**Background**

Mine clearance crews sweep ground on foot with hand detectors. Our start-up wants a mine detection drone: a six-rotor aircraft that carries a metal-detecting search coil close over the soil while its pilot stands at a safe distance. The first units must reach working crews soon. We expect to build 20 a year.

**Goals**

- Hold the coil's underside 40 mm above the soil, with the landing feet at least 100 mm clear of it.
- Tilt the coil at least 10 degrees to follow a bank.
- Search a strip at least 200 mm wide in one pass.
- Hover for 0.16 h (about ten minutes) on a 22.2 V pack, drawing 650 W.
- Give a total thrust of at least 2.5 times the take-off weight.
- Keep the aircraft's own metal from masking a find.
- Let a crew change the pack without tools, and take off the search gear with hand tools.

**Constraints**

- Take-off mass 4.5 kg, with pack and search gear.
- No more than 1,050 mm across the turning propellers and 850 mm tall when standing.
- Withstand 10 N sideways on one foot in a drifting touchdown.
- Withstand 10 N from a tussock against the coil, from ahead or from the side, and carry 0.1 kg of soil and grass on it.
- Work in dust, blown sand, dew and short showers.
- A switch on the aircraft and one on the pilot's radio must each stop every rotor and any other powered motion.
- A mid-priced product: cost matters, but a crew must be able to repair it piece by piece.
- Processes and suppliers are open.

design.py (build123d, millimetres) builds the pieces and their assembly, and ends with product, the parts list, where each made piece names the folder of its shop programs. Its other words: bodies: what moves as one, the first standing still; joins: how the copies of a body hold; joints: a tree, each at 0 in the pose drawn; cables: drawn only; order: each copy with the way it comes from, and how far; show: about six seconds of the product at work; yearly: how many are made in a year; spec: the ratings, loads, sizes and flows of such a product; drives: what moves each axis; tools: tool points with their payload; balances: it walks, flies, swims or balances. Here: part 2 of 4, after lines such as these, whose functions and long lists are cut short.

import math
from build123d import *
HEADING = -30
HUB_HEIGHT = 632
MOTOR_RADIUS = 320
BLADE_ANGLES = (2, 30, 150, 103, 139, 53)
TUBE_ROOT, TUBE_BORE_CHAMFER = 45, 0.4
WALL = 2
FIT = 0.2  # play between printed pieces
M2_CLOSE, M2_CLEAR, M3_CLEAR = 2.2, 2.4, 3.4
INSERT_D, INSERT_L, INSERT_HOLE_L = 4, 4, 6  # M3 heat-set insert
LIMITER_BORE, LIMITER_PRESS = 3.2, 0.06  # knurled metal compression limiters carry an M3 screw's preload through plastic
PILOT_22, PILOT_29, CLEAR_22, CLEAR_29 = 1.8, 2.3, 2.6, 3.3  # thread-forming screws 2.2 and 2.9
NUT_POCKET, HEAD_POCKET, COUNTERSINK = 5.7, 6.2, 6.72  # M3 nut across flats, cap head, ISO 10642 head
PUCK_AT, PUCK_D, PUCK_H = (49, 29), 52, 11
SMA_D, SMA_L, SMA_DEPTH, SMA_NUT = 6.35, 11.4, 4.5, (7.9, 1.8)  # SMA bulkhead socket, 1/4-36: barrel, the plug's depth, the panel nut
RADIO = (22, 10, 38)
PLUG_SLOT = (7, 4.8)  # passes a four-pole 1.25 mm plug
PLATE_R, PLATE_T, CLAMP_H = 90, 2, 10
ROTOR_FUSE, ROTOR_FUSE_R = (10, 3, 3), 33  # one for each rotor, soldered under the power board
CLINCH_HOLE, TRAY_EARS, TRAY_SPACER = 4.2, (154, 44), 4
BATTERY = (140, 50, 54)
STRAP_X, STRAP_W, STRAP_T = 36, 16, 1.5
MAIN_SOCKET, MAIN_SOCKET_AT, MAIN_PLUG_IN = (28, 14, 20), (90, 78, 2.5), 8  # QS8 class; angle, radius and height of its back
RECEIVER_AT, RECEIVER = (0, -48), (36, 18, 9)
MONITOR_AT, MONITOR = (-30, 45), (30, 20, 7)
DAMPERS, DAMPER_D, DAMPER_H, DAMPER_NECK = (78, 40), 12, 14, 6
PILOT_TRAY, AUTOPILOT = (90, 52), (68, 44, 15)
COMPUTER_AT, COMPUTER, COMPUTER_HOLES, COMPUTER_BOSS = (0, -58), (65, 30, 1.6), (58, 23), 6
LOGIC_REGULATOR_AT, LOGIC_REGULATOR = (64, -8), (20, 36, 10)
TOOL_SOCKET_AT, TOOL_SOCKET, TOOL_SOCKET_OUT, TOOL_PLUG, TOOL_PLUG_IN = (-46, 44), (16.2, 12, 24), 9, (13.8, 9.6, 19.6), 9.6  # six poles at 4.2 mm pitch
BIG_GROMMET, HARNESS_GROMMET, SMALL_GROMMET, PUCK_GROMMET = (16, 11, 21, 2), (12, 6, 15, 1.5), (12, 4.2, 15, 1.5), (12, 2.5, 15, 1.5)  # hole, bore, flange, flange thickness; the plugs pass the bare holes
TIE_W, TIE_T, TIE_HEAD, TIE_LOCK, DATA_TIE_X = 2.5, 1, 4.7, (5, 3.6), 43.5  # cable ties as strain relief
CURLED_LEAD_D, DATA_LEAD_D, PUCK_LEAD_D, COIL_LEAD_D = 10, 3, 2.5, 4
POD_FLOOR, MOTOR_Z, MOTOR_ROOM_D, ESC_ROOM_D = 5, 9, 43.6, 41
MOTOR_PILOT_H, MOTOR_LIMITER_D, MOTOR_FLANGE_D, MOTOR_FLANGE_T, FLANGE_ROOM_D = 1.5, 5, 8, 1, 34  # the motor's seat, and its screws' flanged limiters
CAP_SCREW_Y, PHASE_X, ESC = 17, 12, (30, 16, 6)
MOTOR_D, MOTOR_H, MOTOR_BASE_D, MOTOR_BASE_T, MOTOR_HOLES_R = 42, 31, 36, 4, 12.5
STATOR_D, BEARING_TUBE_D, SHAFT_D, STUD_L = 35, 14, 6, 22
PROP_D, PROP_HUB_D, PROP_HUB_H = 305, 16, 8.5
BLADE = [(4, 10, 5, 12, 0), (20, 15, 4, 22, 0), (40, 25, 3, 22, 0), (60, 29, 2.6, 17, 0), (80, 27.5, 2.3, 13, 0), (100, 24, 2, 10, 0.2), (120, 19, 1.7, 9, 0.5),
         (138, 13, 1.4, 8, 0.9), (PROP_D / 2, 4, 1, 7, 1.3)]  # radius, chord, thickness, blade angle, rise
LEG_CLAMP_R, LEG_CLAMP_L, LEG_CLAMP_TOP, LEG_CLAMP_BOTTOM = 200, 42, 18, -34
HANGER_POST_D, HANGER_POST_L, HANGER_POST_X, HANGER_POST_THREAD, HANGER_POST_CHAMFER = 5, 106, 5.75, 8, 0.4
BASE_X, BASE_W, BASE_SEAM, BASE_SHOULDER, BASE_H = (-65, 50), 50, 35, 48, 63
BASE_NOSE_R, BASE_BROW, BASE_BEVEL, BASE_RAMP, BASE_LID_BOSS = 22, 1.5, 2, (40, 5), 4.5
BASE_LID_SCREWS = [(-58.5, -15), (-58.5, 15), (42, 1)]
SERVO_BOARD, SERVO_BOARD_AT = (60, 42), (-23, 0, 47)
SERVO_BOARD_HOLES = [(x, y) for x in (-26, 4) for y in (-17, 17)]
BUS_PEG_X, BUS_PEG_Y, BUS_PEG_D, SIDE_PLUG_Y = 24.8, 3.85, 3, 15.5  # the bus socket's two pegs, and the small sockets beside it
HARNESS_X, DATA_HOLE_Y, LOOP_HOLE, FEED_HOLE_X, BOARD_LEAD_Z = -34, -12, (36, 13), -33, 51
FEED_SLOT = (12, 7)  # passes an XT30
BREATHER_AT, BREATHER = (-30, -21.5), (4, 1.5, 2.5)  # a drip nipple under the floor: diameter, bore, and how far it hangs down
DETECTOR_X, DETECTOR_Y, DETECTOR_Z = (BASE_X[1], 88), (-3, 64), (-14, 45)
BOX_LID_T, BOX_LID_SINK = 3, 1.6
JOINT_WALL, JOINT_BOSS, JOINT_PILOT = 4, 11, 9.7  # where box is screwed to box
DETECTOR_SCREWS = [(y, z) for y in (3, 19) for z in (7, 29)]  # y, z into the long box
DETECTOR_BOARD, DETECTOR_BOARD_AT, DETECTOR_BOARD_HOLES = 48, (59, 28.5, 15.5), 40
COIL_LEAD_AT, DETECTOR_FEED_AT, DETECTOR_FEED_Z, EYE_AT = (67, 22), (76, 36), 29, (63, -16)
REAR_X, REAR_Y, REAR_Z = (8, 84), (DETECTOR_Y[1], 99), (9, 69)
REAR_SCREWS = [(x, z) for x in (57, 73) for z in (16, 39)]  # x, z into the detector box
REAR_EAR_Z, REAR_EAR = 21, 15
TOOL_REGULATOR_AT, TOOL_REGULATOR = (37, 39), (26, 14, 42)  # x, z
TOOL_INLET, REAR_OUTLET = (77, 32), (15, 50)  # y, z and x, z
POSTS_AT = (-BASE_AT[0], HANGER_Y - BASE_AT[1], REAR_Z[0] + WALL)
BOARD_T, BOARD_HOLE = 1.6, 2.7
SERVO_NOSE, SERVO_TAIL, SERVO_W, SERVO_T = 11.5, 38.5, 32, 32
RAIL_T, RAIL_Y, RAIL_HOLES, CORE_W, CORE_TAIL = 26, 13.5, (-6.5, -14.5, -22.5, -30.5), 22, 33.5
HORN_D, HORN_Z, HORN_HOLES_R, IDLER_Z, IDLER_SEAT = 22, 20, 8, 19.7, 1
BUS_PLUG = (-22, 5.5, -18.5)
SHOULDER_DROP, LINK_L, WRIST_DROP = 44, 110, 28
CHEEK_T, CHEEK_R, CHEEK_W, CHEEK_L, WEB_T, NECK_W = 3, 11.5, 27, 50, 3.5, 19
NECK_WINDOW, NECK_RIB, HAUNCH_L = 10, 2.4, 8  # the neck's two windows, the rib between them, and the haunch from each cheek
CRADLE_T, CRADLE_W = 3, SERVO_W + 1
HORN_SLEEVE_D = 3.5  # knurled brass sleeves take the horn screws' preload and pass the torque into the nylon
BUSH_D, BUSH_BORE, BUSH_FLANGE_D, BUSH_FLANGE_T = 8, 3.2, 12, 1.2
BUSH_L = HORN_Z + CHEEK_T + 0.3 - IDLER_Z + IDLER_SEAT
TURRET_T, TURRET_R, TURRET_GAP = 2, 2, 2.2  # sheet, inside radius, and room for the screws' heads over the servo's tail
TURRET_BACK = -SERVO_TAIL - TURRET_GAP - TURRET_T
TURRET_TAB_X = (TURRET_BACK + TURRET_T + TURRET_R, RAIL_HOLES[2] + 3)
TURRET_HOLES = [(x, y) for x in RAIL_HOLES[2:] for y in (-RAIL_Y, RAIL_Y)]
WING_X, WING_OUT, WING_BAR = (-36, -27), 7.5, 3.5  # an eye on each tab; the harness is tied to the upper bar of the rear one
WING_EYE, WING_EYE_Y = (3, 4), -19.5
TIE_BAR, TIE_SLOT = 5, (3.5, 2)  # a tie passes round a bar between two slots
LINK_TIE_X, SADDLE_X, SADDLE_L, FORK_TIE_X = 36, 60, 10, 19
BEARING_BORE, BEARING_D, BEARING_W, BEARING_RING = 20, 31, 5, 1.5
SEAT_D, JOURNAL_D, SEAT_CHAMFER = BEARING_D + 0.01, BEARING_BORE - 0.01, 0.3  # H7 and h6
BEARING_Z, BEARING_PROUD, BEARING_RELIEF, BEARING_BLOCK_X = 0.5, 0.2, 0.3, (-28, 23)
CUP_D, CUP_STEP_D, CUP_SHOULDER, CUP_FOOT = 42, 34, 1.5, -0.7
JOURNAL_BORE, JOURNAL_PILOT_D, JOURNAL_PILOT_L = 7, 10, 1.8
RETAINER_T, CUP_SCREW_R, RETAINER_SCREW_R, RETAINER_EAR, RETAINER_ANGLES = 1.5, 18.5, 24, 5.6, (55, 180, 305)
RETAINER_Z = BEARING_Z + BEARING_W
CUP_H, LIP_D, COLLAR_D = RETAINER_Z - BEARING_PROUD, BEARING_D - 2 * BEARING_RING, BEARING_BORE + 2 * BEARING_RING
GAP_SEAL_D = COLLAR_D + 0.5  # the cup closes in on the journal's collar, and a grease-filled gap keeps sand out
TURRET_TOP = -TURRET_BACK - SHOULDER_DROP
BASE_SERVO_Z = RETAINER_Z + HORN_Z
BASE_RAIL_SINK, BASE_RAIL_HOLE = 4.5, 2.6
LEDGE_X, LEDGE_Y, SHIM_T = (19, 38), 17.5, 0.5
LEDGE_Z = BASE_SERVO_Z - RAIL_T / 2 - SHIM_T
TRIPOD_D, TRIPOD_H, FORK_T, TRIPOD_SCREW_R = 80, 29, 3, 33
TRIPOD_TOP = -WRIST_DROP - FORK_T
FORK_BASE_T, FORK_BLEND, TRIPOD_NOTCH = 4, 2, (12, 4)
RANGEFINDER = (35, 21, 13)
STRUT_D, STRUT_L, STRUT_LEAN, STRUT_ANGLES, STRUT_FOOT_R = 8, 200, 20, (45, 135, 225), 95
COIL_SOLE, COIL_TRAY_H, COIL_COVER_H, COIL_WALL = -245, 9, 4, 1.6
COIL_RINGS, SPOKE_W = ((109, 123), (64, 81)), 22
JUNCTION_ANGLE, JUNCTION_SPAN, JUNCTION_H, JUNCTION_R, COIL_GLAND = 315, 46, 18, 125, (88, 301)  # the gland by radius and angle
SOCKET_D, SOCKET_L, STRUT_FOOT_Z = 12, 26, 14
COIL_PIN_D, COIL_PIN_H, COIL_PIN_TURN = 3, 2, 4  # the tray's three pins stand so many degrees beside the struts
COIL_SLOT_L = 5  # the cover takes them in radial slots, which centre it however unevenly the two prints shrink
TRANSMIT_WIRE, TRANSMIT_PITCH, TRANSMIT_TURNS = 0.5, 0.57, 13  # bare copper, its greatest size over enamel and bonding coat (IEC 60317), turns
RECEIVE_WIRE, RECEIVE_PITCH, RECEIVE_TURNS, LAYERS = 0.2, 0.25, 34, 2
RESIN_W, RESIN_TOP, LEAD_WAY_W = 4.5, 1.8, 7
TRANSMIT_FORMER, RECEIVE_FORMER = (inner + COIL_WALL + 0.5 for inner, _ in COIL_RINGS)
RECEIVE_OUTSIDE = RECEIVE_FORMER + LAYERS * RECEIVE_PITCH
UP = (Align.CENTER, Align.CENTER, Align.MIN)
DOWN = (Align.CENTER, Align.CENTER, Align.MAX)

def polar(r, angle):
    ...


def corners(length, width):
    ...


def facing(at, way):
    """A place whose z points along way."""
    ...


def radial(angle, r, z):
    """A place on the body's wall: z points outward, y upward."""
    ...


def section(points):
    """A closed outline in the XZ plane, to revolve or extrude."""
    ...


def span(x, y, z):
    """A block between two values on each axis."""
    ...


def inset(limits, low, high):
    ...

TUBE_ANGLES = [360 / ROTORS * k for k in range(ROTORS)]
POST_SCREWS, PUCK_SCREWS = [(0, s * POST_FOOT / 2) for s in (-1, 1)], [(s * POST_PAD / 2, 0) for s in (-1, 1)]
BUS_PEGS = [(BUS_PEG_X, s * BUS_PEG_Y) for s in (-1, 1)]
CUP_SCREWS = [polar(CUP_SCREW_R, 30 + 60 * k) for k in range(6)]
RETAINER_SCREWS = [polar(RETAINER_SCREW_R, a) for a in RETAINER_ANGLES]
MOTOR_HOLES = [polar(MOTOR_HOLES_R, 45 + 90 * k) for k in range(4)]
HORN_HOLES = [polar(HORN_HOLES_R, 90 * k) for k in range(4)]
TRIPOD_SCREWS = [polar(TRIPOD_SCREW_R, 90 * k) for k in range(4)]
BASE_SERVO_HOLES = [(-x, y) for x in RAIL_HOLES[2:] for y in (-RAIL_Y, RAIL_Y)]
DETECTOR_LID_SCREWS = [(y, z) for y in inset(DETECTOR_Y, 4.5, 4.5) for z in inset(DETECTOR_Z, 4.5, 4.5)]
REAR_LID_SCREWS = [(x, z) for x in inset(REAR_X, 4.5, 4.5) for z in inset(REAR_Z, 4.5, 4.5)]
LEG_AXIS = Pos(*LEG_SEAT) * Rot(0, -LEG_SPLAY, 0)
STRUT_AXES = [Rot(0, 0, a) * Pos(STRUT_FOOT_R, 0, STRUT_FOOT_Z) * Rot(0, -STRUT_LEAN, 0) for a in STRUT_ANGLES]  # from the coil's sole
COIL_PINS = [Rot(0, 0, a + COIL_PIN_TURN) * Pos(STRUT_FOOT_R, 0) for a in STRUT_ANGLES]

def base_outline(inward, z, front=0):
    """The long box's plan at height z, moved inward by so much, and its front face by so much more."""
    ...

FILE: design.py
def base_ramp(lift):
    """The wedge by which the long box's underside rises at its free end."""
    with BuildPart() as wedge:
        extrude(section([(BASE_X[0], lift - 5), (BASE_X[0] + BASE_RAMP[0], lift - 5), (BASE_X[0] + BASE_RAMP[0], lift), (BASE_X[0], lift + BASE_RAMP[1])]), BASE_W, both=True)
    return wedge.part


def make_base_box():
    board_posts = [(SERVO_BOARD_AT[0] + x, y) for x, y in SERVO_BOARD_HOLES]
    with BuildPart() as room:
        extrude(base_outline(WALL, WALL), BASE_SEAM)
        add(base_ramp(WALL), mode=Mode.SUBTRACT)
    with BuildPart() as box:
        extrude(base_outline(0, 0), BASE_SEAM)
        add(room.part, mode=Mode.SUBTRACT)
        for places, d, top, pilot in ((board_posts, 6, SERVO_BOARD_AT[2], PILOT_22), (BASE_LID_SCREWS, 6.5, BASE_H - BASE_LID_BOSS, PILOT_29)):
            with Locations(*[(x, y, top) for x, y in places]):
                Cylinder(d / 2, top - 1, align=DOWN)
                Cylinder(pilot / 2, 9, align=DOWN, mode=Mode.SUBTRACT)
        add(base_ramp(0), mode=Mode.SUBTRACT)
        for side in (-1, 1):  # ledges under the base servo's rails
            add(span(LEDGE_X, sorted((side * (CORE_W / 2 + 0.5), side * LEDGE_Y)), (1, LEDGE_Z)))
        add(span(BEARING_BLOCK_X, (1 - BASE_W / 2, BASE_W / 2 - 1), (1, CUP_H)))  # holds the bearing cup, and hands its moment to both walls
        Cylinder(CUP_STEP_D / 2 + FIT, CUP_SHOULDER, align=UP, mode=Mode.SUBTRACT)
        with Locations((0, 0, CUP_H)):
            Cylinder(CUP_D / 2 + FIT, CUP_H - CUP_SHOULDER, align=DOWN, mode=Mode.SUBTRACT)
            Cone(CUP_D / 2 + FIT, CUP_D / 2 + FIT + SEAT_CHAMFER, SEAT_CHAMFER, align=DOWN, mode=Mode.SUBTRACT)
        with Locations(*RETAINER_SCREWS):
            Cylinder(PILOT_22 / 2, RETAINER_Z, align=UP, mode=Mode.SUBTRACT)
        with Locations(*[(x, y, 0) for x, y in BASE_SERVO_HOLES]):
            Cylinder(BASE_RAIL_HOLE / 2, LEDGE_Z, align=UP, mode=Mode.SUBTRACT)
            Cylinder(2.2, BASE_RAIL_SINK, align=UP, mode=Mode.SUBTRACT)
        with Locations((*BREATHER_AT, -BREATHER[2])):
            Cylinder(BREATHER[0] / 2, BREATHER[2] + WALL, align=UP)
            Cylinder(BREATHER[1] / 2, BREATHER[2] + 2 * WALL, align=UP, mode=Mode.SUBTRACT)
        with Locations(facing((HARNESS_X, BASE_W / 2, BASE_SERVO_Z), (0, 1, 0))):  # the harness leaves by the rear wall
            Cylinder(HARNESS_GROMMET[0] / 2, WALL, align=DOWN, mode=Mode.SUBTRACT)
        add(span((BASE_X[1] - JOINT_WALL, BASE_X[1] - 1), (DETECTOR_Y[0], BASE_W / 2 - 1), (1, BASE_SEAM)))
        with Locations(*[facing((BASE_X[1], y, z), (1, 0, 0)) for y, z in DETECTOR_SCREWS]):
            Cylinder(3.5, JOINT_BOSS, align=DOWN)
            Cylinder(PILOT_29 / 2, JOINT_PILOT, align=DOWN, mode=Mode.SUBTRACT)
    return box.part


def make_bearing_cup():
    # gives the base bearing a true seat in the sintered box
    relief = BEARING_Z - BEARING_RELIEF
    with BuildPart() as cup:
        revolve(section([(GAP_SEAL_D / 2, CUP_FOOT), (CUP_STEP_D / 2, CUP_FOOT), (CUP_STEP_D / 2, CUP_SHOULDER), (CUP_D / 2, CUP_SHOULDER), (CUP_D / 2, CUP_H), (SEAT_D / 2 + SEAT_CHAMFER, CUP_H),
                         (SEAT_D / 2, CUP_H - SEAT_CHAMFER), (SEAT_D / 2, BEARING_Z), (LIP_D / 2, BEARING_Z), (LIP_D / 2, relief), (GAP_SEAL_D / 2, relief)]), Axis.Z)
        with Locations(*CUP_SCREWS):
            Cylinder(1, CUP_H, align=UP, mode=Mode.SUBTRACT)  # M2
    return cup.part


def make_base_journal():
    # stands in the base bearing, clamps its inner ring against the servo's horn, and centres the turret
    tip = TURRET_TOP - JOURNAL_PILOT_L
    with BuildPart() as journal:
        revolve(section([(JOURNAL_BORE / 2, tip), (JOURNAL_PILOT_D / 2 - SEAT_CHAMFER, tip), (JOURNAL_PILOT_D / 2, tip + SEAT_CHAMFER), (JOURNAL_PILOT_D / 2, TURRET_TOP),
                         (COLLAR_D / 2, TURRET_TOP), (COLLAR_D / 2, BEARING_Z), (JOURNAL_D / 2, BEARING_Z), (JOURNAL_D / 2, CUP_H - SEAT_CHAMFER),
                         (JOURNAL_D / 2 - SEAT_CHAMFER, CUP_H), (JOURNAL_BORE / 2, CUP_H)]), Axis.Z)
        with Locations(*HORN_HOLES):
            Cylinder(M2_CLOSE / 2, 2 * CUP_H, mode=Mode.SUBTRACT)
    return journal.part


def make_bearing_retainer():
    # clamps the base bearing's outer ring in the cup, metal on metal; its three ears hold the cup down on the box's shoulder
    with BuildPart() as retainer:
        with BuildSketch():
            Circle(CUP_D / 2)
            with Locations(*[Rot(0, 0, a) * Pos(CUP_D / 2, 0) for a in RETAINER_ANGLES]):
                SlotCenterToCenter(2 * RETAINER_SCREW_R - CUP_D, RETAINER_EAR)
            Circle(LIP_D / 2, mode=Mode.SUBTRACT)
            for d, places in ((M2_CLOSE, CUP_SCREWS), (CLEAR_22, RETAINER_SCREWS)):
                with Locations(*places):
                    Circle(d / 2, mode=Mode.SUBTRACT)
        extrude(amount=RETAINER_T)
    return retainer.part


def make_servo_shim():
    """Cut from 0.2 to 0.8 thick, and chosen by depth gauge so that the horn meets the bearing's inner ring. The bearing then centres the servo, whose screws are tightened last."""
    with BuildPart() as shim:
        with BuildSketch():
            with Locations((sum(LEDGE_X) / 2, 0)):
                RectangleRounded(LEDGE_X[1] - LEDGE_X[0], 2 * LEDGE_Y, 1)
            RectangleRounded(2 * CORE_TAIL + 1, CORE_W + 0.4, 0.5, mode=Mode.SUBTRACT)
            with Locations(*BASE_SERVO_HOLES):
                Circle(M2_CLOSE / 2, mode=Mode.SUBTRACT)
        extrude(amount=SHIM_T)
    return shim.part


def make_base_lid():
    with BuildPart() as room:
        loft([base_outline(WALL, BASE_SEAM), base_outline(WALL, BASE_SHOULDER, -BASE_BROW), base_outline(WALL, BASE_H - WALL, BASE_BEVEL - 0.5)], ruled=True)
    with BuildPart() as lid:
        loft([base_outline(0, BASE_SEAM), base_outline(0, BASE_SHOULDER, -BASE_BROW), base_outline(0, BASE_H, BASE_BEVEL)], ruled=True)
        add(room.part, mode=Mode.SUBTRACT)
        with Locations(*[(x, y, BASE_H) for x, y in BASE_LID_SCREWS]):
            Cylinder(4.8, BASE_LID_BOSS, align=DOWN)
            CounterBoreHole(CLEAR_29 / 2, HEAD_POCKET / 2, BASE_LID_BOSS - WALL)
        with Locations((*LOOP_HOLE, BASE_H)):
            Cylinder(SMALL_GROMMET[0] / 2, WALL, align=DOWN, mode=Mode.SUBTRACT)
        with BuildSketch(Plane.YZ.offset(BASE_X[1])), Locations((DATA_HOLE_Y, BOARD_LEAD_Z)):
            RectangleRounded(*PLUG_SLOT, 1, rotation=90)
        extrude(amount=-9, mode=Mode.SUBTRACT)
        with BuildSketch(Plane.XZ.offset(-BASE_W / 2)), Locations((FEED_HOLE_X, BOARD_LEAD_Z)):
            RectangleRounded(*FEED_SLOT, 1)
        extrude(amount=2 * WALL, mode=Mode.SUBTRACT)
    return lid.part


def make_detector_box():
    mouth = DETECTOR_X[1] - BOX_LID_T
    x, y, z = DETECTOR_BOARD_AT
    with BuildPart() as box:
        add(span((DETECTOR_X[0], mouth), DETECTOR_Y, DETECTOR_Z))
        fillet(box.edges().filter_by(Axis.X), 1.5)
        add(span((DETECTOR_X[0] + JOINT_WALL, mouth), inset(DETECTOR_Y, WALL, JOINT_WALL), inset(DETECTOR_Z, WALL, WALL)), mode=Mode.SUBTRACT)
        with Locations(*[facing((mouth, *at), (1, 0, 0)) for at in DETECTOR_LID_SCREWS]):
            Box(5.6, 5.6, 9, align=DOWN)
            Cylinder(PILOT_22 / 2, 7, align=DOWN, mode=Mode.SUBTRACT)
        with Locations(*[facing((x, y + i, z + j), (1, 0, 0)) for i, j in corners(DETECTOR_BOARD_HOLES, DETECTOR_BOARD_HOLES)]):
            Cylinder(3, x - DETECTOR_X[0] - 1, align=DOWN)
            Cylinder(PILOT_22 / 2, 6, align=DOWN, mode=Mode.SUBTRACT)
        with Locations(*[facing((i, DETECTOR_Y[1], j), (0, 1, 0)) for i, j in REAR_SCREWS]):
            Cylinder(3.5, JOINT_BOSS, align=DOWN)
            Cylinder(PILOT_29 / 2, JOINT_PILOT, align=DOWN, mode=Mode.SUBTRACT)
        with Locations(*[facing((DETECTOR_X[0], *at), (1, 0, 0)) for at in DETECTOR_SCREWS]):
            Cylinder(CLEAR_29 / 2, JOINT_WALL, align=UP, mode=Mode.SUBTRACT)
        with Locations(facing((COIL_LEAD_AT[0], DETECTOR_Y[0], COIL_LEAD_AT[1]), (0, -1, 0)), (*DETECTOR_FEED_AT, DETECTOR_Z[1])):
            Cylinder(SMALL_GROMMET[0] / 2, WALL, align=DOWN, mode=Mode.SUBTRACT)
        with BuildSketch(Plane.XY.offset(DETECTOR_Z[0])):  # the eye that guides the coil's cable
            with Locations((EYE_AT[0], EYE_AT[1] + 7)):
                SlotCenterToCenter(14, 16, rotation=90)
            with Locations(EYE_AT):
                Circle(4.5, mode=Mode.SUBTRACT)
                Rectangle(10, COIL_LEAD_D - 0.5, align=(Align.MAX, Align.CENTER), mode=Mode.SUBTRACT)  # the cable is pushed in sideways
        extrude(amount=-5)
    return box.part


def make_detector_lid():
    with BuildPart() as lid:
        add(span((DETECTOR_X[1] - BOX_LID_T, DETECTOR_X[1]), DETECTOR_Y, DETECTOR_Z))
        fillet(lid.edges().filter_by(Axis.X), 1.5)
        chamfer(lid.faces().sort_by(Axis.X)[-1].edges(), 0.5)
        with Locations(*[facing((DETECTOR_X[1], *at), (1, 0, 0)) for at in DETECTOR_LID_SCREWS]):
            CounterBoreHole(CLEAR_22 / 2, 2.3, BOX_LID_SINK)
    return lid.part


def make_hanger_box():
    mouth = REAR_Y[1] - BOX_LID_T
    x, y, z = POSTS_AT
    with BuildPart() as box:
        add(span(REAR_X, (REAR_Y[0], mouth), REAR_Z))
        fillet(box.edges().filter_by(Axis.Y), 2)
        add(span(inset(REAR_X, WALL, WALL), (REAR_Y[0] + WALL, mouth), inset(REAR_Z, WALL, WALL)), mode=Mode.SUBTRACT)
        with Locations(*[facing((i, mouth, j), (0, 1, 0)) for i, j in REAR_LID_SCREWS]):
            Box(5.6, 5.6, 9, align=DOWN)
            Cylinder(PILOT_22 / 2, 7, align=DOWN, mode=Mode.SUBTRACT)
        add(span((DETECTOR_X[0] + 1, REAR_X[1] - 1), (REAR_Y[0] + 1, REAR_Y[0] + JOINT_WALL), (REAR_Z[0] + 1, DETECTOR_Z[1])))
        for low in (z - 1, REAR_Z[1] - WALL - 6):  # sockets of the posts in floor and roof
            add(span((x - 11, x + 11), (REAR_Y[0] + 1, y + 5), (low, low + 7)))
        with Locations((x - HANGER_POST_X, y, z), (x + HANGER_POST_X, y, z)):
            Cylinder(HANGER_POST_D / 2 + FIT / 2, REAR_Z[1], align=UP, mode=Mode.SUBTRACT)
            Cylinder(M3_CLEAR / 2, WALL, align=DOWN, mode=Mode.SUBTRACT)
        with Locations(*[facing((i, REAR_Y[0], j), (0, 1, 0)) for i, j in REAR_SCREWS]):
            Cylinder(CLEAR_29 / 2, JOINT_WALL, align=UP, mode=Mode.SUBTRACT)
        with BuildSketch(Plane.XZ.offset(-REAR_Y[0])), Locations(REAR_OUTLET):
            RectangleRounded(*FEED_SLOT, 1, rotation=90)
        extrude(amount=-WALL, mode=Mode.SUBTRACT)
        with Locations(facing((REAR_X[0], *TOOL_INLET), (1, 0, 0))):
            Cylinder(BIG_GROMMET[0] / 2, WALL, align=UP, mode=Mode.SUBTRACT)
    return box.part


def make_hanger_lid():
    with BuildPart() as lid:
        with BuildSketch(Plane.XZ.offset(-REAR_Y[1])):
            with Locations((sum(REAR_X) / 2, sum(REAR_Z) / 2)):
                RectangleRounded(REAR_X[1] - REAR_X[0], REAR_Z[1] - REAR_Z[0], 2)
            with Locations((REAR_X[1], REAR_EAR_Z)):  # lashing ear
                RectangleRounded(2 * REAR_EAR, REAR_EAR + 1, 4)
            with Locations((REAR_X[1] + REAR_EAR / 2, REAR_EAR_Z)):
                Circle(2.5, mode=Mode.SUBTRACT)
        extrude(amount=BOX_LID_T)
        with Locations(*[facing((x, REAR_Y[1], z), (0, 1, 0)) for x, z in REAR_LID_SCREWS]):
            CounterBoreHole(CLEAR_22 / 2, 2.3, BOX_LID_SINK)
    return lid.part


def small_board(length, width, holes):
    with BuildPart() as board:
        with BuildSketch():
            Rectangle(length, width)
            with Locations(*holes):
                Circle(BOARD_HOLE / 2, mode=Mode.SUBTRACT)
        extrude(amount=BOARD_T)
    return board.part


def make_servo_board():
    with BuildPart() as board:
        add(small_board(*SERVO_BOARD, SERVO_BOARD_HOLES))
        with Locations(*BUS_PEGS):
            Cylinder(BUS_PEG_D / 2, BOARD_T, align=UP, mode=Mode.SUBTRACT)
    return board.part


def make_detector_board():
    return small_board(DETECTOR_BOARD, DETECTOR_BOARD, corners(DETECTOR_BOARD_HOLES, DETECTOR_BOARD_HOLES))


# ---------------------------------------------------------------- arm

def cradle():
    """Takes a servo's tail, in the servo's coordinates: an end plate, and two forked tabs on the rails with four M2 holes."""
    half = CRADLE_W / 2
    with BuildPart() as seat:
        with BuildSketch() as tab:
            with Locations((RAIL_HOLES[-1] + 3.5, 0)):
                Rectangle(SERVO_TAIL + CRADLE_T + RAIL_HOLES[-1] + 3.5, CRADLE_W, align=(Align.MAX, Align.CENTER))
            fillet(tab.vertices(), 2)
            with Locations((-CORE_TAIL - 0.3, 0)):
                Rectangle(10, CORE_W + 0.6, align=(Align.MIN, Align.CENTER), mode=Mode.SUBTRACT)
            with Locations((RAIL_HOLES[-1], -RAIL_Y), (RAIL_HOLES[-1], RAIL_Y)):
                Circle(M2_CLEAR / 2, mode=Mode.SUBTRACT)
        extrude(amount=SERVO_T / 2, both=True)
        add(span((-SERVO_TAIL, 0), (-half, half), (-RAIL_T / 2, RAIL_T / 2)), mode=Mode.SUBTRACT)
    return seat.part


def fork(outline, tie_x):
    """Two cheeks of that outline astride a servo: one on the horn's four M2 on a 16 mm circle, one on the idler bush, with the slots of a cable tie."""
    with BuildPart() as cheeks:
        extrude(Plane.XY.offset(HORN_Z) * outline, CHEEK_T, dir=(0, 0, 1))
        extrude(Plane.XY.offset(-HORN_Z) * outline, CHEEK_T, dir=(0, 0, -1))
        with Locations(*[(x, y, HORN_Z) for x, y in HORN_HOLES]):
            Cylinder(HORN_SLEEVE_D / 2, CHEEK_T, align=UP, mode=Mode.SUBTRACT)
        Cylinder(3.5, HORN_Z + CHEEK_T, align=UP, mode=Mode.SUBTRACT)  # the horn's own screw
        Cylinder(BUSH_D / 2 + 0.15, HORN_Z + CHEEK_T, align=DOWN, mode=Mode.SUBTRACT)
        with Locations((0, 0, -HORN_Z - CHEEK_T)):
            Cone(BUSH_D / 2 + 0.55, BUSH_D / 2 + 0.15, 0.4, align=UP, mode=Mode.SUBTRACT)
        with BuildSketch(Plane.XY.offset(-HORN_Z)), Locations((tie_x, 0)), GridLocations(0, TIE_BAR + TIE_SLOT[1], 1, 2):
            RectangleRounded(*TIE_SLOT, 0.4)
        extrude(amount=-CHEEK_T, mode=Mode.SUBTRACT)
    return cheeks.part


def turret_tab():
    """One of the turret's tabs, from its bend on: forked round the servo's core, with an eye at one side."""
    root, tip = TURRET_TAB_X
    with BuildSketch() as tab:
        with Locations((root, 0)):
            Rectangle(tip - root, CRADLE_W, align=(Align.MIN, Align.CENTER))
        fillet(tab.vertices().group_by(Axis.X)[-1], 2)
        with Locations((sum(WING_X) / 2, -CRADLE_W / 2)):
            RectangleRounded(WING_X[1] - WING_X[0], 2 * WING_OUT, 2.5)
        with Locations((WING_X[0] + WING_BAR + WING_EYE[0] / 2, WING_EYE_Y)):
            RectangleRounded(*WING_EYE, 0.6, mode=Mode.SUBTRACT)
        with Locations((-CORE_TAIL - 0.5, 0)):
            RectangleRounded(CORE_TAIL, CORE_W + 0.6, 1, align=(Align.MIN, Align.CENTER), mode=Mode.SUBTRACT)
    return tab.sketch


def make_turret():
    """In the shoulder servo's coordinates. Its back is screwed through the base journal to the base servo's horn, with only metal under the screws."""
    with BuildPart() as turret:
        with BuildSketch(Plane.XZ):
            for x, width, radius, mode in ((TURRET_BACK, RAIL_T + 2 * TURRET_T, TURRET_R + TURRET_T, Mode.ADD), (TURRET_BACK + TURRET_T, RAIL_T, TURRET_R, Mode.SUBTRACT)):
                with Locations((x, 0)):
                    RectangleRounded(SERVO_TAIL, width, radius, align=(Align.MIN, Align.CENTER), mode=mode)
            split(bisect_by=Plane.YZ.offset(TURRET_TAB_X[0]), keep=Keep.BOTTOM)
        extrude(amount=CRADLE_W / 2, both=True)
        for side in (-1, 1):
            extrude(Plane.XY.offset(side * RAIL_T / 2) * turret_tab(), TURRET_T, dir=(0, 0, side))
        with Locations(*TURRET_HOLES):
            Cylinder(M2_CLOSE / 2, SERVO_T, mode=Mode.SUBTRACT)
        with BuildSketch(Plane.YZ.offset(TURRET_BACK)):  # the journal's pilot, and the horn's four M2 on a 16 mm circle
            Circle((JOURNAL_PILOT_D + FIT) / 2)
            with Locations(*HORN_HOLES):
                Circle(M2_CLOSE / 2)
        extrude(amount=TURRET_T, mode=Mode.SUBTRACT)
    return turret.part


def make_arm_link():
    """Upper arm and forearm: a fork at the origin, and the next servo's cradle LINK_L further along x."""
    neck_end = LINK_L - SERVO_TAIL - CRADLE_T
    with BuildSketch() as cheek:
        with BuildLine():
            ThreePointArc((0, CHEEK_R), (-CHEEK_R, 0), (0, -CHEEK_R))
            FilletPolyline((0, -CHEEK_R), (CHEEK_L / 2, -CHEEK_W / 2), (CHEEK_L, -CHEEK_W / 2), (CHEEK_L, CHEEK_W / 2), (CHEEK_L / 2, CHEEK_W / 2), (0, CHEEK_R), radius=1.5)
        make_face()
    with BuildPart() as link:
        add(fork(cheek.sketch, LINK_TIE_X))
        with BuildSketch():
            with Locations((CHEEK_L - WEB_T / 2, 0)):
                RectangleRounded(WEB_T, CHEEK_W, 1.5)
        extrude(amount=HORN_Z, both=True)
        with BuildSketch(Plane.XZ):  # open neck with a middle rib
            with Locations(((CHEEK_L + neck_end) / 2, 0)):
                Rectangle(neck_end - CHEEK_L, SERVO_T)
                with GridLocations(0, NECK_WINDOW + NECK_RIB, 1, 2):
                    RectangleRounded(neck_end - CHEEK_L - 2, NECK_WINDOW, 3, mode=Mode.SUBTRACT)
        extrude(amount=NECK_W / 2, both=True)
        for side in (-1, 1):  # a haunch leads each cheek's moment across the step into the neck
            extrude(section([(CHEEK_L, side * SERVO_T / 2), (CHEEK_L + HAUNCH_L, side * SERVO_T / 2), (CHEEK_L, side * (HORN_Z + CHEEK_T))]), NECK_W / 2, both=True)
        with Locations((SADDLE_X, 0, -SERVO_T / 2)):  # saddle of the harness's second tie, level with the cheek
            Box(SADDLE_L, TIE_BAR, HORN_Z + CHEEK_T - SERVO_T / 2, align=DOWN)
            Box(TIE_SLOT[0], TIE_BAR, HORN_Z - SERVO_T / 2, align=DOWN, mode=Mode.SUBTRACT)
        with Locations((LINK_L, 0, 0)):
            add(cradle())
    return link.part


def make_wrist_fork():
    """In the wrist's coordinates: x points down the head. Its round flange closes the tripod hub."""
    with BuildSketch() as cheek:
        Circle(CHEEK_R)
        Rectangle(WRIST_DROP, 2 * CHEEK_R, align=(Align.MIN, Align.CENTER))
    with BuildPart() as wrist:
        add(fork(cheek.sketch, FORK_TIE_X))
        add(span((WRIST_DROP - FORK_BASE_T, WRIST_DROP), (-CHEEK_R, CHEEK_R), (-HORN_Z, HORN_Z)))  # the base between the cheeks, blended into them
        fillet(wrist.edges().filter_by(Axis.Y).filter_by_position(Axis.X, WRIST_DROP - FORK_BASE_T - FIT, WRIST_DROP - FIT), FORK_BLEND)
        with BuildSketch(Plane.YZ.offset(WRIST_DROP)):
            Circle(TRIPOD_D / 2)
        extrude(amount=FORK_T)
        chamfer(wrist.edges().filter_by(GeomType.CIRCLE).filter_by(lambda e: e.radius > TRIPOD_D / 2 - 1).sort_by(Axis.X)[0], 0.8)
        with BuildSketch(Plane.YZ.offset(WRIST_DROP + FORK_T)):  # pilot in the hub
            Circle(TRIPOD_D / 2 - WALL - FIT)
            Circle(TRIPOD_D / 2 - 2 * WALL, mode=Mode.SUBTRACT)
            with Locations(*TRIPOD_SCREWS):
                Circle(7.5, mode=Mode.SUBTRACT)
        extrude(amount=2)
        with BuildSketch(Plane.YZ.offset(WRIST_DROP)):
            with Locations(*TRIPOD_SCREWS):
                Circle(M3_CLEAR / 2)
            with Locations((0, -HORN_Z - CHEEK_T - PLUG_SLOT[1] / 2)):  # passes the rangefinder's plug, under the tie
                RectangleRounded(*PLUG_SLOT, 1)
        extrude(amount=FORK_T, mode=Mode.SUBTRACT)
    return wrist.part


def make_idler_bush():
    """Origin: the flange's outer face."""
    end = -BUSH_FLANGE_T - BUSH_L
    with BuildPart() as bush:
        revolve(section([(BUSH_BORE / 2, 0), (BUSH_FLANGE_D / 2, 0), (BUSH_FLANGE_D / 2, -BUSH_FLANGE_T), (BUSH_D / 2, -BUSH_FLANGE_T), (BUSH_D / 2, end + 0.3),
                         (BUSH_D / 2 - 0.3, end), (BUSH_BORE / 2, end)]), Axis.Z)
    return bush.part

# ---------------------------------------------------------------- search head

def make_tripod_hub():
    """Origin: the middle of its underside."""
    sole = Pos(0, 0, COIL_SOLE - TRIPOD_TOP + TRIPOD_H)
    with BuildPart() as hub:
        Cylinder(TRIPOD_D / 2, TRIPOD_H, align=UP)
        chamfer(hub.edges().filter_by(GeomType.CIRCLE).sort_by(Axis.Z)[0], 0.8)
        with Locations((0, 0, WALL)):
            Cylinder(TRIPOD_D / 2 - WALL, TRIPOD_H, align=UP, mode=Mode.SUBTRACT)
        with Locations(*[sole * axis * Pos(0, 0, STRUT_L) for axis in STRUT_AXES]):  # sleeves of the struts
            Cylinder(SOCKET_D / 2, 20, align=DOWN)
        Box(2 * TRIPOD_D, 2 * TRIPOD_D, 10, align=DOWN, mode=Mode.SUBTRACT)
        with Locations(*[sole * axis * Pos(0, 0, STRUT_L) for axis in STRUT_AXES]):
            Cylinder(STRUT_D / 2 + FIT, 25, align=DOWN, mode=Mode.SUBTRACT)
        with Locations(*[Rot(0, 0, 90 * k) * Pos(TRIPOD_SCREW_R, 0, TRIPOD_H) for k in range(4)]):
            Cylinder(4.2, TRIPOD_H - 1, align=DOWN)
            Box(TRIPOD_D / 2 - TRIPOD_SCREW_R - 1, 4, TRIPOD_H - 1, align=(Align.MIN, Align.CENTER, Align.MAX))
            Cylinder(INSERT_D / 2, INSERT_HOLE_L + 1, align=DOWN, mode=Mode.SUBTRACT)
        with BuildSketch():  # the rangefinder's window
            SlotOverall(28, 14)
        extrude(amount=WALL, mode=Mode.SUBTRACT)
        with BuildSketch(), Locations(Rot(0, 0, JUNCTION_ANGLE) * Pos(TRIPOD_D / 2, 0)):  # a notch in the rim drains it, in the quarter that has no strut
            SlotOverall(TRIPOD_NOTCH[0] + 8, TRIPOD_NOTCH[0])
        extrude(amount=TRIPOD_NOTCH[1], mode=Mode.SUBTRACT)
    return hub.part


def make_strut():
    with BuildPart() as strut:
        Cylinder(STRUT_D / 2, STRUT_L, align=UP)
    return strut.part


def junction_plan():
    """The sector that joins the two rings under the junction box."""
    with BuildSketch() as plan:
        Polygon((0, 0), *[polar(200, JUNCTION_ANGLE + s * JUNCTION_SPAN / 2) for s in (-1, 1)], align=None)
        Circle(JUNCTION_R, mode=Mode.INTERSECT)
        Circle(COIL_RINGS[1][0], mode=Mode.SUBTRACT)
    return plan.sketch


def coil_plan():
    """Two rings, three spokes and the junction's sector."""
    with BuildSketch() as plan:
        for inner, outer in COIL_RINGS:
            Circle(outer)
            Circle(inner, mode=Mode.SUBTRACT)
        with Locations(*[Rot(0, 0, a) * Pos(STRUT_FOOT_R, 0) for a in STRUT_ANGLES]):
            Rectangle(36, SPOKE_W)
        add(junction_plan())
    return plan.sketch


def lead_way():
    """The leads' way from one winding to the other, under the gland."""
    first, last = (inner + COIL_WALL + RESIN_TOP / 2 for inner, _ in COIL_RINGS)
    with BuildSketch() as plan:
        with Locations(Rot(0, 0, COIL_GLAND[1]) * Pos((first + last) / 2, 0)):
            Rectangle(first - last, LEAD_WAY_W)
    return plan.sketch


def make_coil_tray():
    """Origin: the middle of the sole. Tray and cover are painted inside with graphite, as a screen, which the cable's drain wire earths."""
    with BuildPart() as tray:
        extrude(coil_plan(), COIL_TRAY_H)
        chamfer(tray.faces().sort_by(Axis.Z)[0].edges(), 0.8)
        with BuildSketch(Plane.XY.offset(COIL_WALL)):  # the windings' channels, and a pocket that lightens the junction
            for inner, outer in COIL_RINGS:
                Circle(outer - COIL_WALL)
                Circle(inner + COIL_WALL, mode=Mode.SUBTRACT)
            with Locations(Rot(0, 0, JUNCTION_ANGLE + 6) * Pos(STRUT_FOOT_R - 1, 0)):
                RectangleRounded(22, 36, 3)
            add(lead_way())
        extrude(amount=COIL_TRAY_H, mode=Mode.SUBTRACT)
        with BuildSketch(Plane.XY.offset(COIL_TRAY_H)), Locations(*COIL_PINS):
            Circle(COIL_PIN_D / 2)
        extrude(amount=COIL_PIN_H)
    return tray.part


def make_potting():
    """Origin: the channels' floor. Thickened resin buries each winding against its wall, and fills the leads' way up to the gland."""
    depth = COIL_TRAY_H - COIL_WALL
    with BuildPart() as resin:
        for inner, _ in COIL_RINGS:
            wall = inner + COIL_WALL
            revolve(section([(wall, 0), (wall + RESIN_W, 0), (wall + RESIN_TOP, depth), (wall, depth)]), Axis.Z)
        extrude(lead_way(), depth)
        add([make_transmit_winding(), make_receive_winding()], mode=Mode.SUBTRACT)
        with Locations(Rot(0, 0, COIL_GLAND[1])):  # the room of the cable and its cores
            add(span((RECEIVE_OUTSIDE, TRANSMIT_FORMER), (-1.5, 1.5), (1, 2)), mode=Mode.SUBTRACT)
            add(span((COIL_GLAND[0] - 3, COIL_GLAND[0] + 3), (-2.1, LEAD_WAY_W / 2), (1, depth)), mode=Mode.SUBTRACT)
    return resin.part


def make_coil_cover():
    """Origin: the middle of the sole, as for the tray."""
    seam, top = COIL_TRAY_H, COIL_TRAY_H + COIL_COVER_H
    with BuildPart() as junction:
        extrude(Plane.XY.offset(seam) * junction_plan(), JUNCTION_H - seam, dir=(0, 0, 1))
        chamfer(junction.faces().sort_by(Axis.Z)[-1].edges(), 1.2)
    with BuildPart() as cover:
        with BuildSketch(Plane.XZ) as crowns:
            for inner, outer in COIL_RINGS:
                with Locations((inner, seam)):
                    Rectangle(outer - inner, COIL_COVER_H, align=Align.MIN)
            fillet(crowns.vertices().group_by(Axis.Y)[-1], COIL_COVER_H - 0.5)
        revolve(axis=Axis.Z)
        with Locations(*[Rot(0, 0, a) * Pos(STRUT_FOOT_R, 0, seam) for a in STRUT_ANGLES]):
            Box(38, SPOKE_W, COIL_COVER_H - 0.6, align=UP)
            with GridLocations(0, SOCKET_D + 2, 1, 2):  # cheeks beside each socket
                Wedge(22, 12, 3, 6, 0, 14, 3, rotation=(90, 0, 0), align=(Align.CENTER, Align.MIN, Align.CENTER))
        add(junction.part)
        with Locations(*STRUT_AXES), Locations((0, 0, -4)):
            Cylinder(SOCKET_D / 2, SOCKET_L + 4, align=UP)
        with Locations((0, 0, seam)):
            Box(300, 300, 10, align=DOWN, mode=Mode.SUBTRACT)
        with Locations(*STRUT_AXES), Locations((0, 0, SOCKET_L)):
            Cylinder(STRUT_D / 2 + FIT, SOCKET_L + FIT / 2, align=DOWN, mode=Mode.SUBTRACT)
            Cone(STRUT_D / 2 + FIT, STRUT_D / 2 + FIT + 0.5, 0.5, align=DOWN, mode=Mode.SUBTRACT)
        with BuildSketch(Plane.XY.offset(seam)), Locations(*COIL_PINS):
            SlotOverall(COIL_SLOT_L, COIL_PIN_D + 2 * FIT)
        extrude(amount=COIL_PIN_H + FIT, mode=Mode.SUBTRACT)
        with Locations((*polar(*COIL_GLAND), JUNCTION_H)):  # the cable's potted gland
            Cone(5, 3.6, 7, align=UP)
            Cylinder(2.1, 2 * JUNCTION_H, mode=Mode.SUBTRACT)
    return cover.part


def winding(former_r, pitch, turns):
    with BuildPart() as ring:
        with BuildSketch():
            Circle(former_r + LAYERS * pitch)
            Circle(former_r, mode=Mode.SUBTRACT)
        extrude(amount=pitch * (turns / LAYERS + 1))
    return ring.part


def make_transmit_winding():
    return winding(TRANSMIT_FORMER, TRANSMIT_PITCH, TRANSMIT_TURNS)


def make_receive_winding():
    return winding(RECEIVE_FORMER, RECEIVE_PITCH, RECEIVE_TURNS)


# ---------------------------------------------------------------- bought units

def make_motor_base():
    with BuildPart() as base:
        with BuildSketch():
            Circle(MOTOR_BASE_D / 2)
            with Locations(polar(MOTOR_BASE_D / 2, 90), polar(MOTOR_BASE_D / 2, 180), polar(MOTOR_BASE_D / 2, 270)):
                Circle(6.5, mode=Mode.SUBTRACT)
            with Locations(*MOTOR_HOLES):
                Circle(1.5, mode=Mode.SUBTRACT)
        extrude(amount=MOTOR_BASE_T)
        Cylinder(BEARING_TUBE_D / 2, MOTOR_H - 7, align=UP)  # holds the two ball bearings
        Cylinder(SHAFT_D / 2 + 0.1, MOTOR_H, align=UP, mode=Mode.SUBTRACT)
    return base.part


def make_motor_stator():
    with BuildPart() as stator:
        with BuildSketch(Plane.XY.offset(MOTOR_BASE_T + 2)):
            Circle(STATOR_D / 2)
            Circle(BEARING_TUBE_D / 2, mode=Mode.SUBTRACT)
            with PolarLocations(STATOR_D * 0.42, 12):  # between twelve coils
                Rectangle(STATOR_D * 0.3, 1.4, mode=Mode.SUBTRACT)
        extrude(amount=MOTOR_H - MOTOR_BASE_T - 9)
    return stator.part


def make_motor_bell():
    top, rim, gap = MOTOR_H - 3, MOTOR_D / 2, STATOR_D / 2 + 0.3
    with BuildPart() as bell:
        revolve(section([(0, 0.5), (SHAFT_D / 2, 0.5), (SHAFT_D / 2, top - 2.5), (gap, top - 2.5), (gap, MOTOR_BASE_T + 0.5), (rim, MOTOR_BASE_T + 0.5), (rim, top - 2),
                         (rim - 4, top), (PROP_HUB_D / 2, top), (PROP_HUB_D / 2, MOTOR_H), (SHAFT_D / 2, MOTOR_H), (SHAFT_D / 2, MOTOR_H + STUD_L - 0.6),
                         (SHAFT_D / 2 - 0.6, MOTOR_H + STUD_L), (0, MOTOR_H + STUD_L)]), Axis.Z)
        with Locations((0, 0, top)), PolarLocations(12.6, 6):  # air windows
            Cylinder(3.8, 3, align=DOWN, mode=Mode.SUBTRACT)
    return bell.part


def propeller(hand):
    """12 x 4.5 inch, bore 6; hand 1 turns counter-clockwise, seen from above."""
    with BuildPart() as blade:
        for r, chord, thickness, angle, rise in BLADE:
            with BuildSketch(Plane((r, 0, PROP_HUB_H / 2 + rise), x_dir=(0, *polar(1, hand * angle)), z_dir=(1, 0, 0))):
                with BuildLine():
                    nose, tail = (hand * chord / 2, 0), (-hand * chord / 2, 0)
                    Spline(nose, (hand * chord / 8, 0.65 * thickness), tail)
                    Spline(nose, (hand * chord / 8, -0.35 * thickness), tail)
                make_face()
        loft()
    with BuildPart() as prop:
        Cylinder(PROP_HUB_D / 2, PROP_HUB_H, align=UP)
        with PolarLocations(0, 2):
            add(blade.part)
        Cylinder(SHAFT_D / 2 + 0.03, PROP_HUB_H, align=UP, mode=Mode.SUBTRACT)
    return prop.part


def make_left_propeller():
    return propeller(1)


def make_right_propeller():
    return propeller(-1)


def make_servo_case():
    with BuildPart() as case:
        for width, tail, thickness in ((25, SERVO_TAIL, RAIL_T), (CORE_W, CORE_TAIL, SERVO_T)):
            with BuildSketch() as plan:
                with Locations((SERVO_NOSE, 0)):
                    Rectangle(SERVO_NOSE + tail, width, align=(Align.MAX, Align.CENTER))
                chamfer(plan.vertices().group_by(Axis.X)[-1], 4)
            extrude(amount=thickness / 2, both=True)
        for z in (-RAIL_T / 2, RAIL_T / 2 - 6):  # toothed mounting rails, M2 at 8 mm pitch
            with BuildSketch(Plane.XY.offset(z)):
                with Locations(*[(x, 0) for x in RAIL_HOLES]):
                    Rectangle(5.6, SERVO_W)
                with Locations((sum(RAIL_HOLES) / 4, 0)):
                    Rectangle(24, SERVO_W - 4)
            extrude(amount=6)
        with Locations(*[(x, y) for x in RAIL_HOLES for y in (-RAIL_Y, RAIL_Y)]):
            Cylinder(1, RAIL_T, mode=Mode.SUBTRACT)
        Cylinder(9, IDLER_Z, align=DOWN)  # idler boss
        with Locations(*[(BUS_PLUG[0], s * BUS_PLUG[1], BUS_PLUG[2]) for s in (-1, 1)]):  # two keyed four-pole sockets
            Box(5, 9.6, 3, align=UP)
        with Locations((0, 0, -IDLER_Z)):
            Cylinder(BUSH_D / 2 + 0.03, IDLER_SEAT, align=UP, mode=Mode.SUBTRACT)
            Cylinder(1.5, 9, align=UP, mode=Mode.SUBTRACT)
        with Locations((0, 0, SERVO_T / 2)):
            Cylinder(4.05, 6, align=DOWN, mode=Mode.SUBTRACT)
    return case.part


def make_servo_horn():
    with BuildPart() as horn:
        with Locations((0, 0, HORN_Z)):
            Cylinder(HORN_D / 2, HORN_Z - SERVO_T / 2 - 0.2, align=DOWN)
            Cylinder(4, HORN_Z - SERVO_T / 2 + 5.9, align=DOWN)
            with Locations(*HORN_HOLES):
                Cylinder(1, 5, align=DOWN, mode=Mode.SUBTRACT)
    return horn.part


def make_bearing_inner_ring():
    return sleeve(COLLAR_D, BEARING_BORE, BEARING_W)


def make_bearing_outer_ring():
    """With its rollers and their separators."""
    lip, seal = LIP_D / 2, COLLAR_D / 2 + 0.05
    with BuildPart() as ring:
        revolve(section([(BEARING_D / 2, 0), (BEARING_D / 2, BEARING_W), (lip, BEARING_W), (lip, BEARING_W - 0.3), (seal, BEARING_W - 0.3), (seal, 0.3), (lip, 0.3), (lip, 0)]), Axis.Z)
    return ring.part


def module(size, radius=1.5):
    """A cased or sleeved unit that stands on z = 0."""
    with BuildPart() as unit:
        Box(*size, align=UP)
        fillet(unit.edges().filter_by(Axis.Z), radius)
    return unit.part


def make_speed_controller():
    return module(ESC)


def make_rotor_fuse():
    return module(ROTOR_FUSE, 0.4)


def make_battery():
    with BuildPart() as pack:
        Box(*BATTERY, align=UP)
        fillet(pack.edges().filter_by(Axis.X), 3)
    return pack.part


def make_battery_strap():
    """Origin: under the tray."""
    with BuildPart() as strap:
        with BuildSketch(Plane.YZ), Locations((0, (WALL + BATTERY[2]) / 2)):
            RectangleRounded(BATTERY[1] + 2 * STRAP_T, WALL + BATTERY[2] + 2 * STRAP_T, 2 + STRAP_T)
            RectangleRounded(BATTERY[1], WALL + BATTERY[2], 2, mode=Mode.SUBTRACT)
        extrude(amount=STRAP_W / 2, both=True)
    return strap.part


def main_key():
    """The battery plug's nose, bevelled on one side against the wrong polarity."""
    with BuildSketch() as nose:
        Rectangle(MAIN_SOCKET[0] - 3, MAIN_SOCKET[1] - 3)
        chamfer(nose.vertices().group_by(Axis.X)[0], 3)
    return nose.sketch


def make_battery_socket():
    with BuildPart() as socket:
        add(module(MAIN_SOCKET))
        with BuildSketch(Plane.XY.offset(MAIN_SOCKET[2])):
            add(main_key())
        extrude(amount=-MAIN_PLUG_IN - 0.5, mode=Mode.SUBTRACT)
    return socket.part


def make_battery_plug():
    with BuildPart() as plug:
        add(module(MAIN_SOCKET))
        extrude(main_key(), -MAIN_PLUG_IN)
    return plug.part


def make_autopilot():
    return module(AUTOPILOT, 5)


def make_computer():
    with BuildPart() as computer:
        with BuildSketch():
            RectangleRounded(*COMPUTER[:2], 3)
            with Locations(*corners(*COMPUTER_HOLES)):
                Circle(1.35, mode=Mode.SUBTRACT)
        extrude(amount=COMPUTER[2])
        with Locations((0, -4, COMPUTER[2])):  # processor
            Box(15, 15, 1.5, align=UP)
        with Locations((0, 8, COMPUTER[2])):  # pin header
            Box(50, 5, 5, align=UP)
    return computer.part


def make_logic_regulator():
    return module(LOGIC_REGULATOR)


def make_tool_regulator():
    return module(TOOL_REGULATOR)


def make_tool_socket():
    """Origin: the cover's outer face. It snaps in from inside."""
    length, width, height = TOOL_SOCKET
    with BuildPart() as socket:
        with Locations((0, 0, -TOOL_SOCKET_OUT)):
            Box(length, width, height, align=UP)
            Box(*TOOL_PLUG[:2], TOOL_PLUG_IN, align=UP, mode=Mode.SUBTRACT)
        with Locations((0, 0, WALL)):
            Box(length + 6, width, 1.5, align=UP)
        for side in (-1, 1):
            extrude(section([(side * length / 2, 0), (side * (length / 2 + 0.9), 0), (side * length / 2, -4)]), 2.5, both=True)
    return socket.part


def make_tool_plug():
    """Origin: the socket's mouth."""
    with BuildPart() as plug:
        with Locations((0, 0, TOOL_PLUG_IN)):
            Box(*TOOL_PLUG, align=DOWN)
        with Locations((0, TOOL_PLUG[1] / 2, -1)):  # thumb latch
            Box(4, 3.5, 8, align=(Align.CENTER, Align.MIN, Align.MAX))
    return plug.part


def make_cell_monitor():
    return module(MONITOR)


def make_receiver():
    return module(RECEIVER)


def make_rangefinder():
    with BuildPart() as finder:
        add(module(RANGEFINDER, 3))
        with GridLocations(13, 0, 2, 1):  # the two lenses
            Cylinder(5.5, WALL, align=DOWN)
    return finder.part


def make_radio():
    """Origin: the root of its SMA socket, which points along z."""
    with BuildPart() as radio:
        Box(*RADIO, align=DOWN)
        fillet(radio.edges().filter_by(Axis.Y), 2)
        Cylinder(SMA_D / 2, SMA_L, align=UP)
    return radio.part


def make_rod_aerial():
    """Origin: the face of its SMA nut; folded up along y."""
    reach, height = 31.5, 80
    with BuildPart() as aerial:
        with BuildSketch():  # knurled nut
            Circle(4.8)
            with PolarLocations(4.9, 16):
                Circle(0.5, mode=Mode.SUBTRACT)
        extrude(amount=10)
        Cylinder(3.8, reach, align=UP)
        with Locations((0, 0, reach)):  # the hinge's knuckle
            Cylinder(4.6, 9, rotation=(0, 90, 0))
        with BuildSketch(Plane.YZ.offset(0)):
            with Locations((0, reach)):
                Polygon((-6, 0), (-6, 2.5), (-4.5, 4), (28, 4), (30, 3.4), (height - 1.5, 3), (height, 1.5), (height, 0), align=None)
        revolve(axis=Axis((0, 0, reach), (0, 1, 0)))
        Cylinder(SMA_D / 2, SMA_DEPTH, align=UP, mode=Mode.SUBTRACT)
    return aerial.part


def make_whip_aerial():
    with BuildPart() as whip:
        revolve(section([(0, -WALL), (2, -WALL), (2, 0), (3, 0), (3, 2), (1, 4), (1, 19), (0, 19)]), Axis.Z)
    return whip.part


def make_puck():
    with BuildPart() as puck:
        with BuildSketch(Plane.XZ):
            with BuildLine():
                Polyline((0, PUCK_H), (0, 0), (PUCK_D / 2 - 5, 0), (PUCK_D / 2, 3.5), (PUCK_D / 2, 6))
                Spline((PUCK_D / 2, 6), (PUCK_D / 2 - 6, PUCK_H - 1.6), (0, PUCK_H), tangents=((-0.3, 1), (-1, 0)))
            make_face()
        revolve(axis=Axis.Z)
        with Locations(*PUCK_SCREWS):  # M2
            Cylinder(1, 5, align=UP, mode=Mode.SUBTRACT)
    return puck.part


def make_arming_switch():
    with BuildPart() as case:
        add(module((12, 23, 7)))
        with Locations((0, 0, 7)):
            Cylinder(3.1, 4, align=DOWN, mode=Mode.SUBTRACT)
    return case.part


def make_arming_button():
    with BuildPart() as button:
        with Locations((0, 0, 4)):
            Cylinder(3, 4, align=UP)
    return button.part


def make_damper():
    """A hollow ball with a grooved neck at each end; origin: its lower shoulder."""
    neck, lip, skin = DAMPER_NECK / 2, DAMPER_NECK / 2 + 0.8, 1.2
    with BuildPart() as damper:
        with BuildSketch(Plane.XZ):
            with BuildLine():
                Polyline((neck - skin, 1.5), (neck - skin, -WALL - 1.5), (neck, -WALL - 1.5), (lip, -WALL), (neck, -WALL), (neck, 0), (neck + 1.5, 0), (neck + 1.5, 1.2), (neck + 0.5, 2))
                ThreePointArc((neck + 0.5, 2), (DAMPER_D / 2, DAMPER_H / 2), (neck + 0.5, DAMPER_H - 2))
                Polyline((neck + 0.5, DAMPER_H - 2), (neck + 1.5, DAMPER_H - 1.2), (neck + 1.5, DAMPER_H), (neck, DAMPER_H), (neck, DAMPER_H + PLATE_T), (lip, DAMPER_H + PLATE_T),
                         (neck, DAMPER_H + PLATE_T + 1.5), (neck - skin, DAMPER_H + PLATE_T + 1.5), (neck - skin, DAMPER_H - 1.5))
                ThreePointArc((neck - skin, DAMPER_H - 1.5), (DAMPER_D / 2 - skin, DAMPER_H / 2), (neck - skin, 1.5))
            make_face()
        revolve(axis=Axis.Z)
    return damper.part


def grommet(hole, bore, flange, lip):
    """For a wall that reaches from z = 0 down."""
    with BuildPart() as ring:
        revolve(section([(bore / 2, lip), (flange / 2 - lip / 2, lip), (flange / 2, 0), (hole / 2, 0), (hole / 2, -WALL), (flange / 2, -WALL),
                         (flange / 2 - lip / 2, -WALL - lip), (bore / 2, -WALL - lip)]), Axis.Z)
    return ring.part


def make_big_grommet():
    return grommet(*BIG_GROMMET)


def make_harness_grommet():
    return grommet(*HARNESS_GROMMET)


def make_small_grommet():
    return grommet(*SMALL_GROMMET)


def make_puck_grommet():
    return grommet(*PUCK_GROMMET)


def cable_tie(bundle):
    """Closed round a lead along z and cut flush; its head stands on z = 0."""
    r = bundle / 2
    with BuildPart() as tie:
        with Locations((-r - TIE_T / 2, -r - TIE_LOCK[1] / 2)):
            Box(*TIE_LOCK, TIE_HEAD, align=UP)
        with BuildSketch(Plane.XY.offset((TIE_HEAD - TIE_W) / 2)):
            Circle(r + TIE_T)
            Rectangle(r + TIE_T, r + TIE_T, align=Align.MAX)
            Circle(r, mode=Mode.SUBTRACT)
        extrude(amount=TIE_W)
    return tie.part


def anchor_tie(bundle, width, thickness):
    """Closed round a bundle along z and the bar under it, whose face is y = 0."""
    r = bundle / 2
    with BuildSketch() as held:
        Polygon((width / 2, -thickness), (width / 2, 0), (r, r), (-r, r), (-width / 2, 0), (-width / 2, -thickness), align=None)
        with Locations((0, r)):
            Circle(r)
    with BuildPart() as tie:
        with BuildSketch():
            add(held.sketch)
            offset(amount=TIE_T)
            add(held.sketch, mode=Mode.SUBTRACT)
        extrude(amount=TIE_W / 2, both=True)
        with Locations((0, bundle + TIE_LOCK[1] / 2)):
            Box(*TIE_LOCK, TIE_HEAD)
    return tie.part


# ---------------------------------------------------------------- standard parts

def screw(d, length, head, height, key, top):
    """A screw with its shank down -z; top is the diameter of the head's crown."""
    with BuildPart() as part:
        revolve(section([(0, -length), (d * 0.38, -length), (d / 2, d * 0.12 - length), (d / 2, 0), (head / 2, 0), (head / 2, max(0.3, height - (head - top) / 2)),
                         (top / 2, height), (0, height)]), Axis.Z)
        with BuildSketch(Plane.XY.offset(height)):
            RegularPolygon(key / 2, 6, major_radius=False)
        extrude(amount=-0.55 * height, mode=Mode.SUBTRACT)
    return part.part


def cap_screw(d, length):
    """ISO 4762"""
    head, key = {2: (3.8, 1.5), 2.5: (4.5, 2), 3: (5.5, 2.5)}[d]
    return screw(d, length, head, d, key, 0.91 * head)


def button_screw(length):
    """ISO 7380, M3"""
    return screw(3, length, 5.7, 1.65, 2, 3)


def countersunk_screw(length):
    """ISO 10642, M3; origin: the head's top."""
    with BuildPart() as part:
        revolve(section([(0, -length), (1.2, -length), (1.5, 0.3 - length), (1.5, 1.5 - COUNTERSINK / 2), (COUNTERSINK / 2, 0), (0, 0)]), Axis.Z)
        with BuildSketch():
            RegularPolygon(1, 6, major_radius=False)
        extrude(amount=-1.3, mode=Mode.SUBTRACT)
    return part.part


def tapping_screw(d, length):
    head, height = {2.2: (4.2, 1.83), 2.9: (5.5, 2.41)}[d]
    with BuildPart() as part:
        revolve(section([(0, -length), (d / 10, -length), (d / 2, 0.8 * d - length), (d / 2, 0), (head / 2, 0), (head / 2, 0.58 * height), (head / 3, height), (0, height)]), Axis.Z)
        with Locations((0, 0, height)), PolarLocations(0, 2, angular_range=180):
            Box(head / 2, d / 5, height / 2, align=DOWN, mode=Mode.SUBTRACT)
    return part.part


def lock_nut(d):
    """ISO 10511"""
    flats, body, height = {2.5: (5, 2, 2.75), 3: (5.5, 2.4, 4), 6: (10, 5.2, 7)}[d]
    with BuildPart() as nut:
        with BuildSketch():
            RegularPolygon(flats / 2, 6, major_radius=False)
        extrude(amount=body)
        with Locations((0, 0, body)):
            Cone(0.47 * flats, 0.4 * flats, height - body, align=UP)
        Cylinder(d / 2, height, align=UP, mode=Mode.SUBTRACT)
    return nut.part


def sleeve(outer, bore, length, align=UP):
    with BuildPart() as part:
        Cylinder(outer / 2, length, align=align)
        Cylinder(bore / 2, length, align=align, mode=Mode.SUBTRACT)
    return part.part


def make_clinch_nut():
    with BuildPart() as nut:
        revolve(section([(1.5, -0.9), (CLINCH_HOLE / 2, -0.9), (CLINCH_HOLE / 2, 0), (3.15, 0), (3.15, 1.5), (1.5, 1.5)]), Axis.Z)
    return nut.part


def make_motor_limiter():
    """Origin: the flange's outer face."""
    with BuildPart() as limiter:
        add(sleeve(MOTOR_FLANGE_D, LIMITER_BORE, MOTOR_FLANGE_T))
        add(sleeve(MOTOR_LIMITER_D, LIMITER_BORE, MOTOR_Z - POD_FLOOR))
    return limiter.part


def make_thumb_screw():
    """DIN 464, M3 x 6"""
    with BuildPart() as part:
        revolve(section([(0, -6), (1.2, -6), (1.5, -5.7), (1.5, 0), (3, 0), (3, 5), (5.7, 5), (6, 5.3), (6, 7.2), (5.7, 7.5), (0, 7.5)]), Axis.Z)
        with Locations((0, 0, 5)), PolarLocations(6, 34):
            Box(0.6, 0.6, 2.5, rotation=(0, 0, 45), align=UP, mode=Mode.SUBTRACT)
    return part.part


def make_radio_nut():
    with BuildPart() as nut:
        with BuildSketch():
            RegularPolygon(SMA_NUT[0] / 2, 6, major_radius=False)
            Circle(SMA_D / 2, mode=Mode.SUBTRACT)
        extrude(amount=SMA_NUT[1])
    return nut.part


def standoff(length, depth):
    """M3 in both ends."""
    flats = 5.5
    with BuildPart() as part:
        Cylinder(0.59 * flats, length, align=UP)
        chamfer(part.edges().filter_by(GeomType.CIRCLE), 0.08 * flats)
        with BuildSketch():
            RegularPolygon(flats / 2, 6, major_radius=False, rotation=30)
        extrude(amount=length, mode=Mode.INTERSECT)
        with Locations((0, 0, 0), (0, 0, length - depth)):
            Cylinder(1.5, depth, align=UP, mode=Mode.SUBTRACT)
    return part.part


# ---------------------------------------------------------------- where things stand

HUB = Pos(0, 0, HUB_HEIGHT) * Rot(0, 0, HEADING)
ARMS = [HUB * Rot(0, 0, a) for a in TUBE_ANGLES]
PODS = [arm * Pos(MOTOR_RADIUS, 0, 0) for arm in ARMS]
MOTORS = [pod * Pos(0, 0, MOTOR_Z) for pod in PODS]
BELLS = [motor * Rot(0, 0, blade - a - HEADING) for motor, blade, a in zip(MOTORS, BLADE_ANGLES, TUBE_ANGLES)]
PROPS = [bell * Pos(0, 0, MOTOR_H) for bell in BELLS]
TUBES = [arm * radial(0, TUBE_ROOT, 0) for arm in ARMS]
LEG_CLAMPS = [arm * Pos(LEG_CLAMP_R, 0, 0) for arm in ARMS[::2]]
LEGS = [clamp * LEG_AXIS for clamp in LEG_CLAMPS]
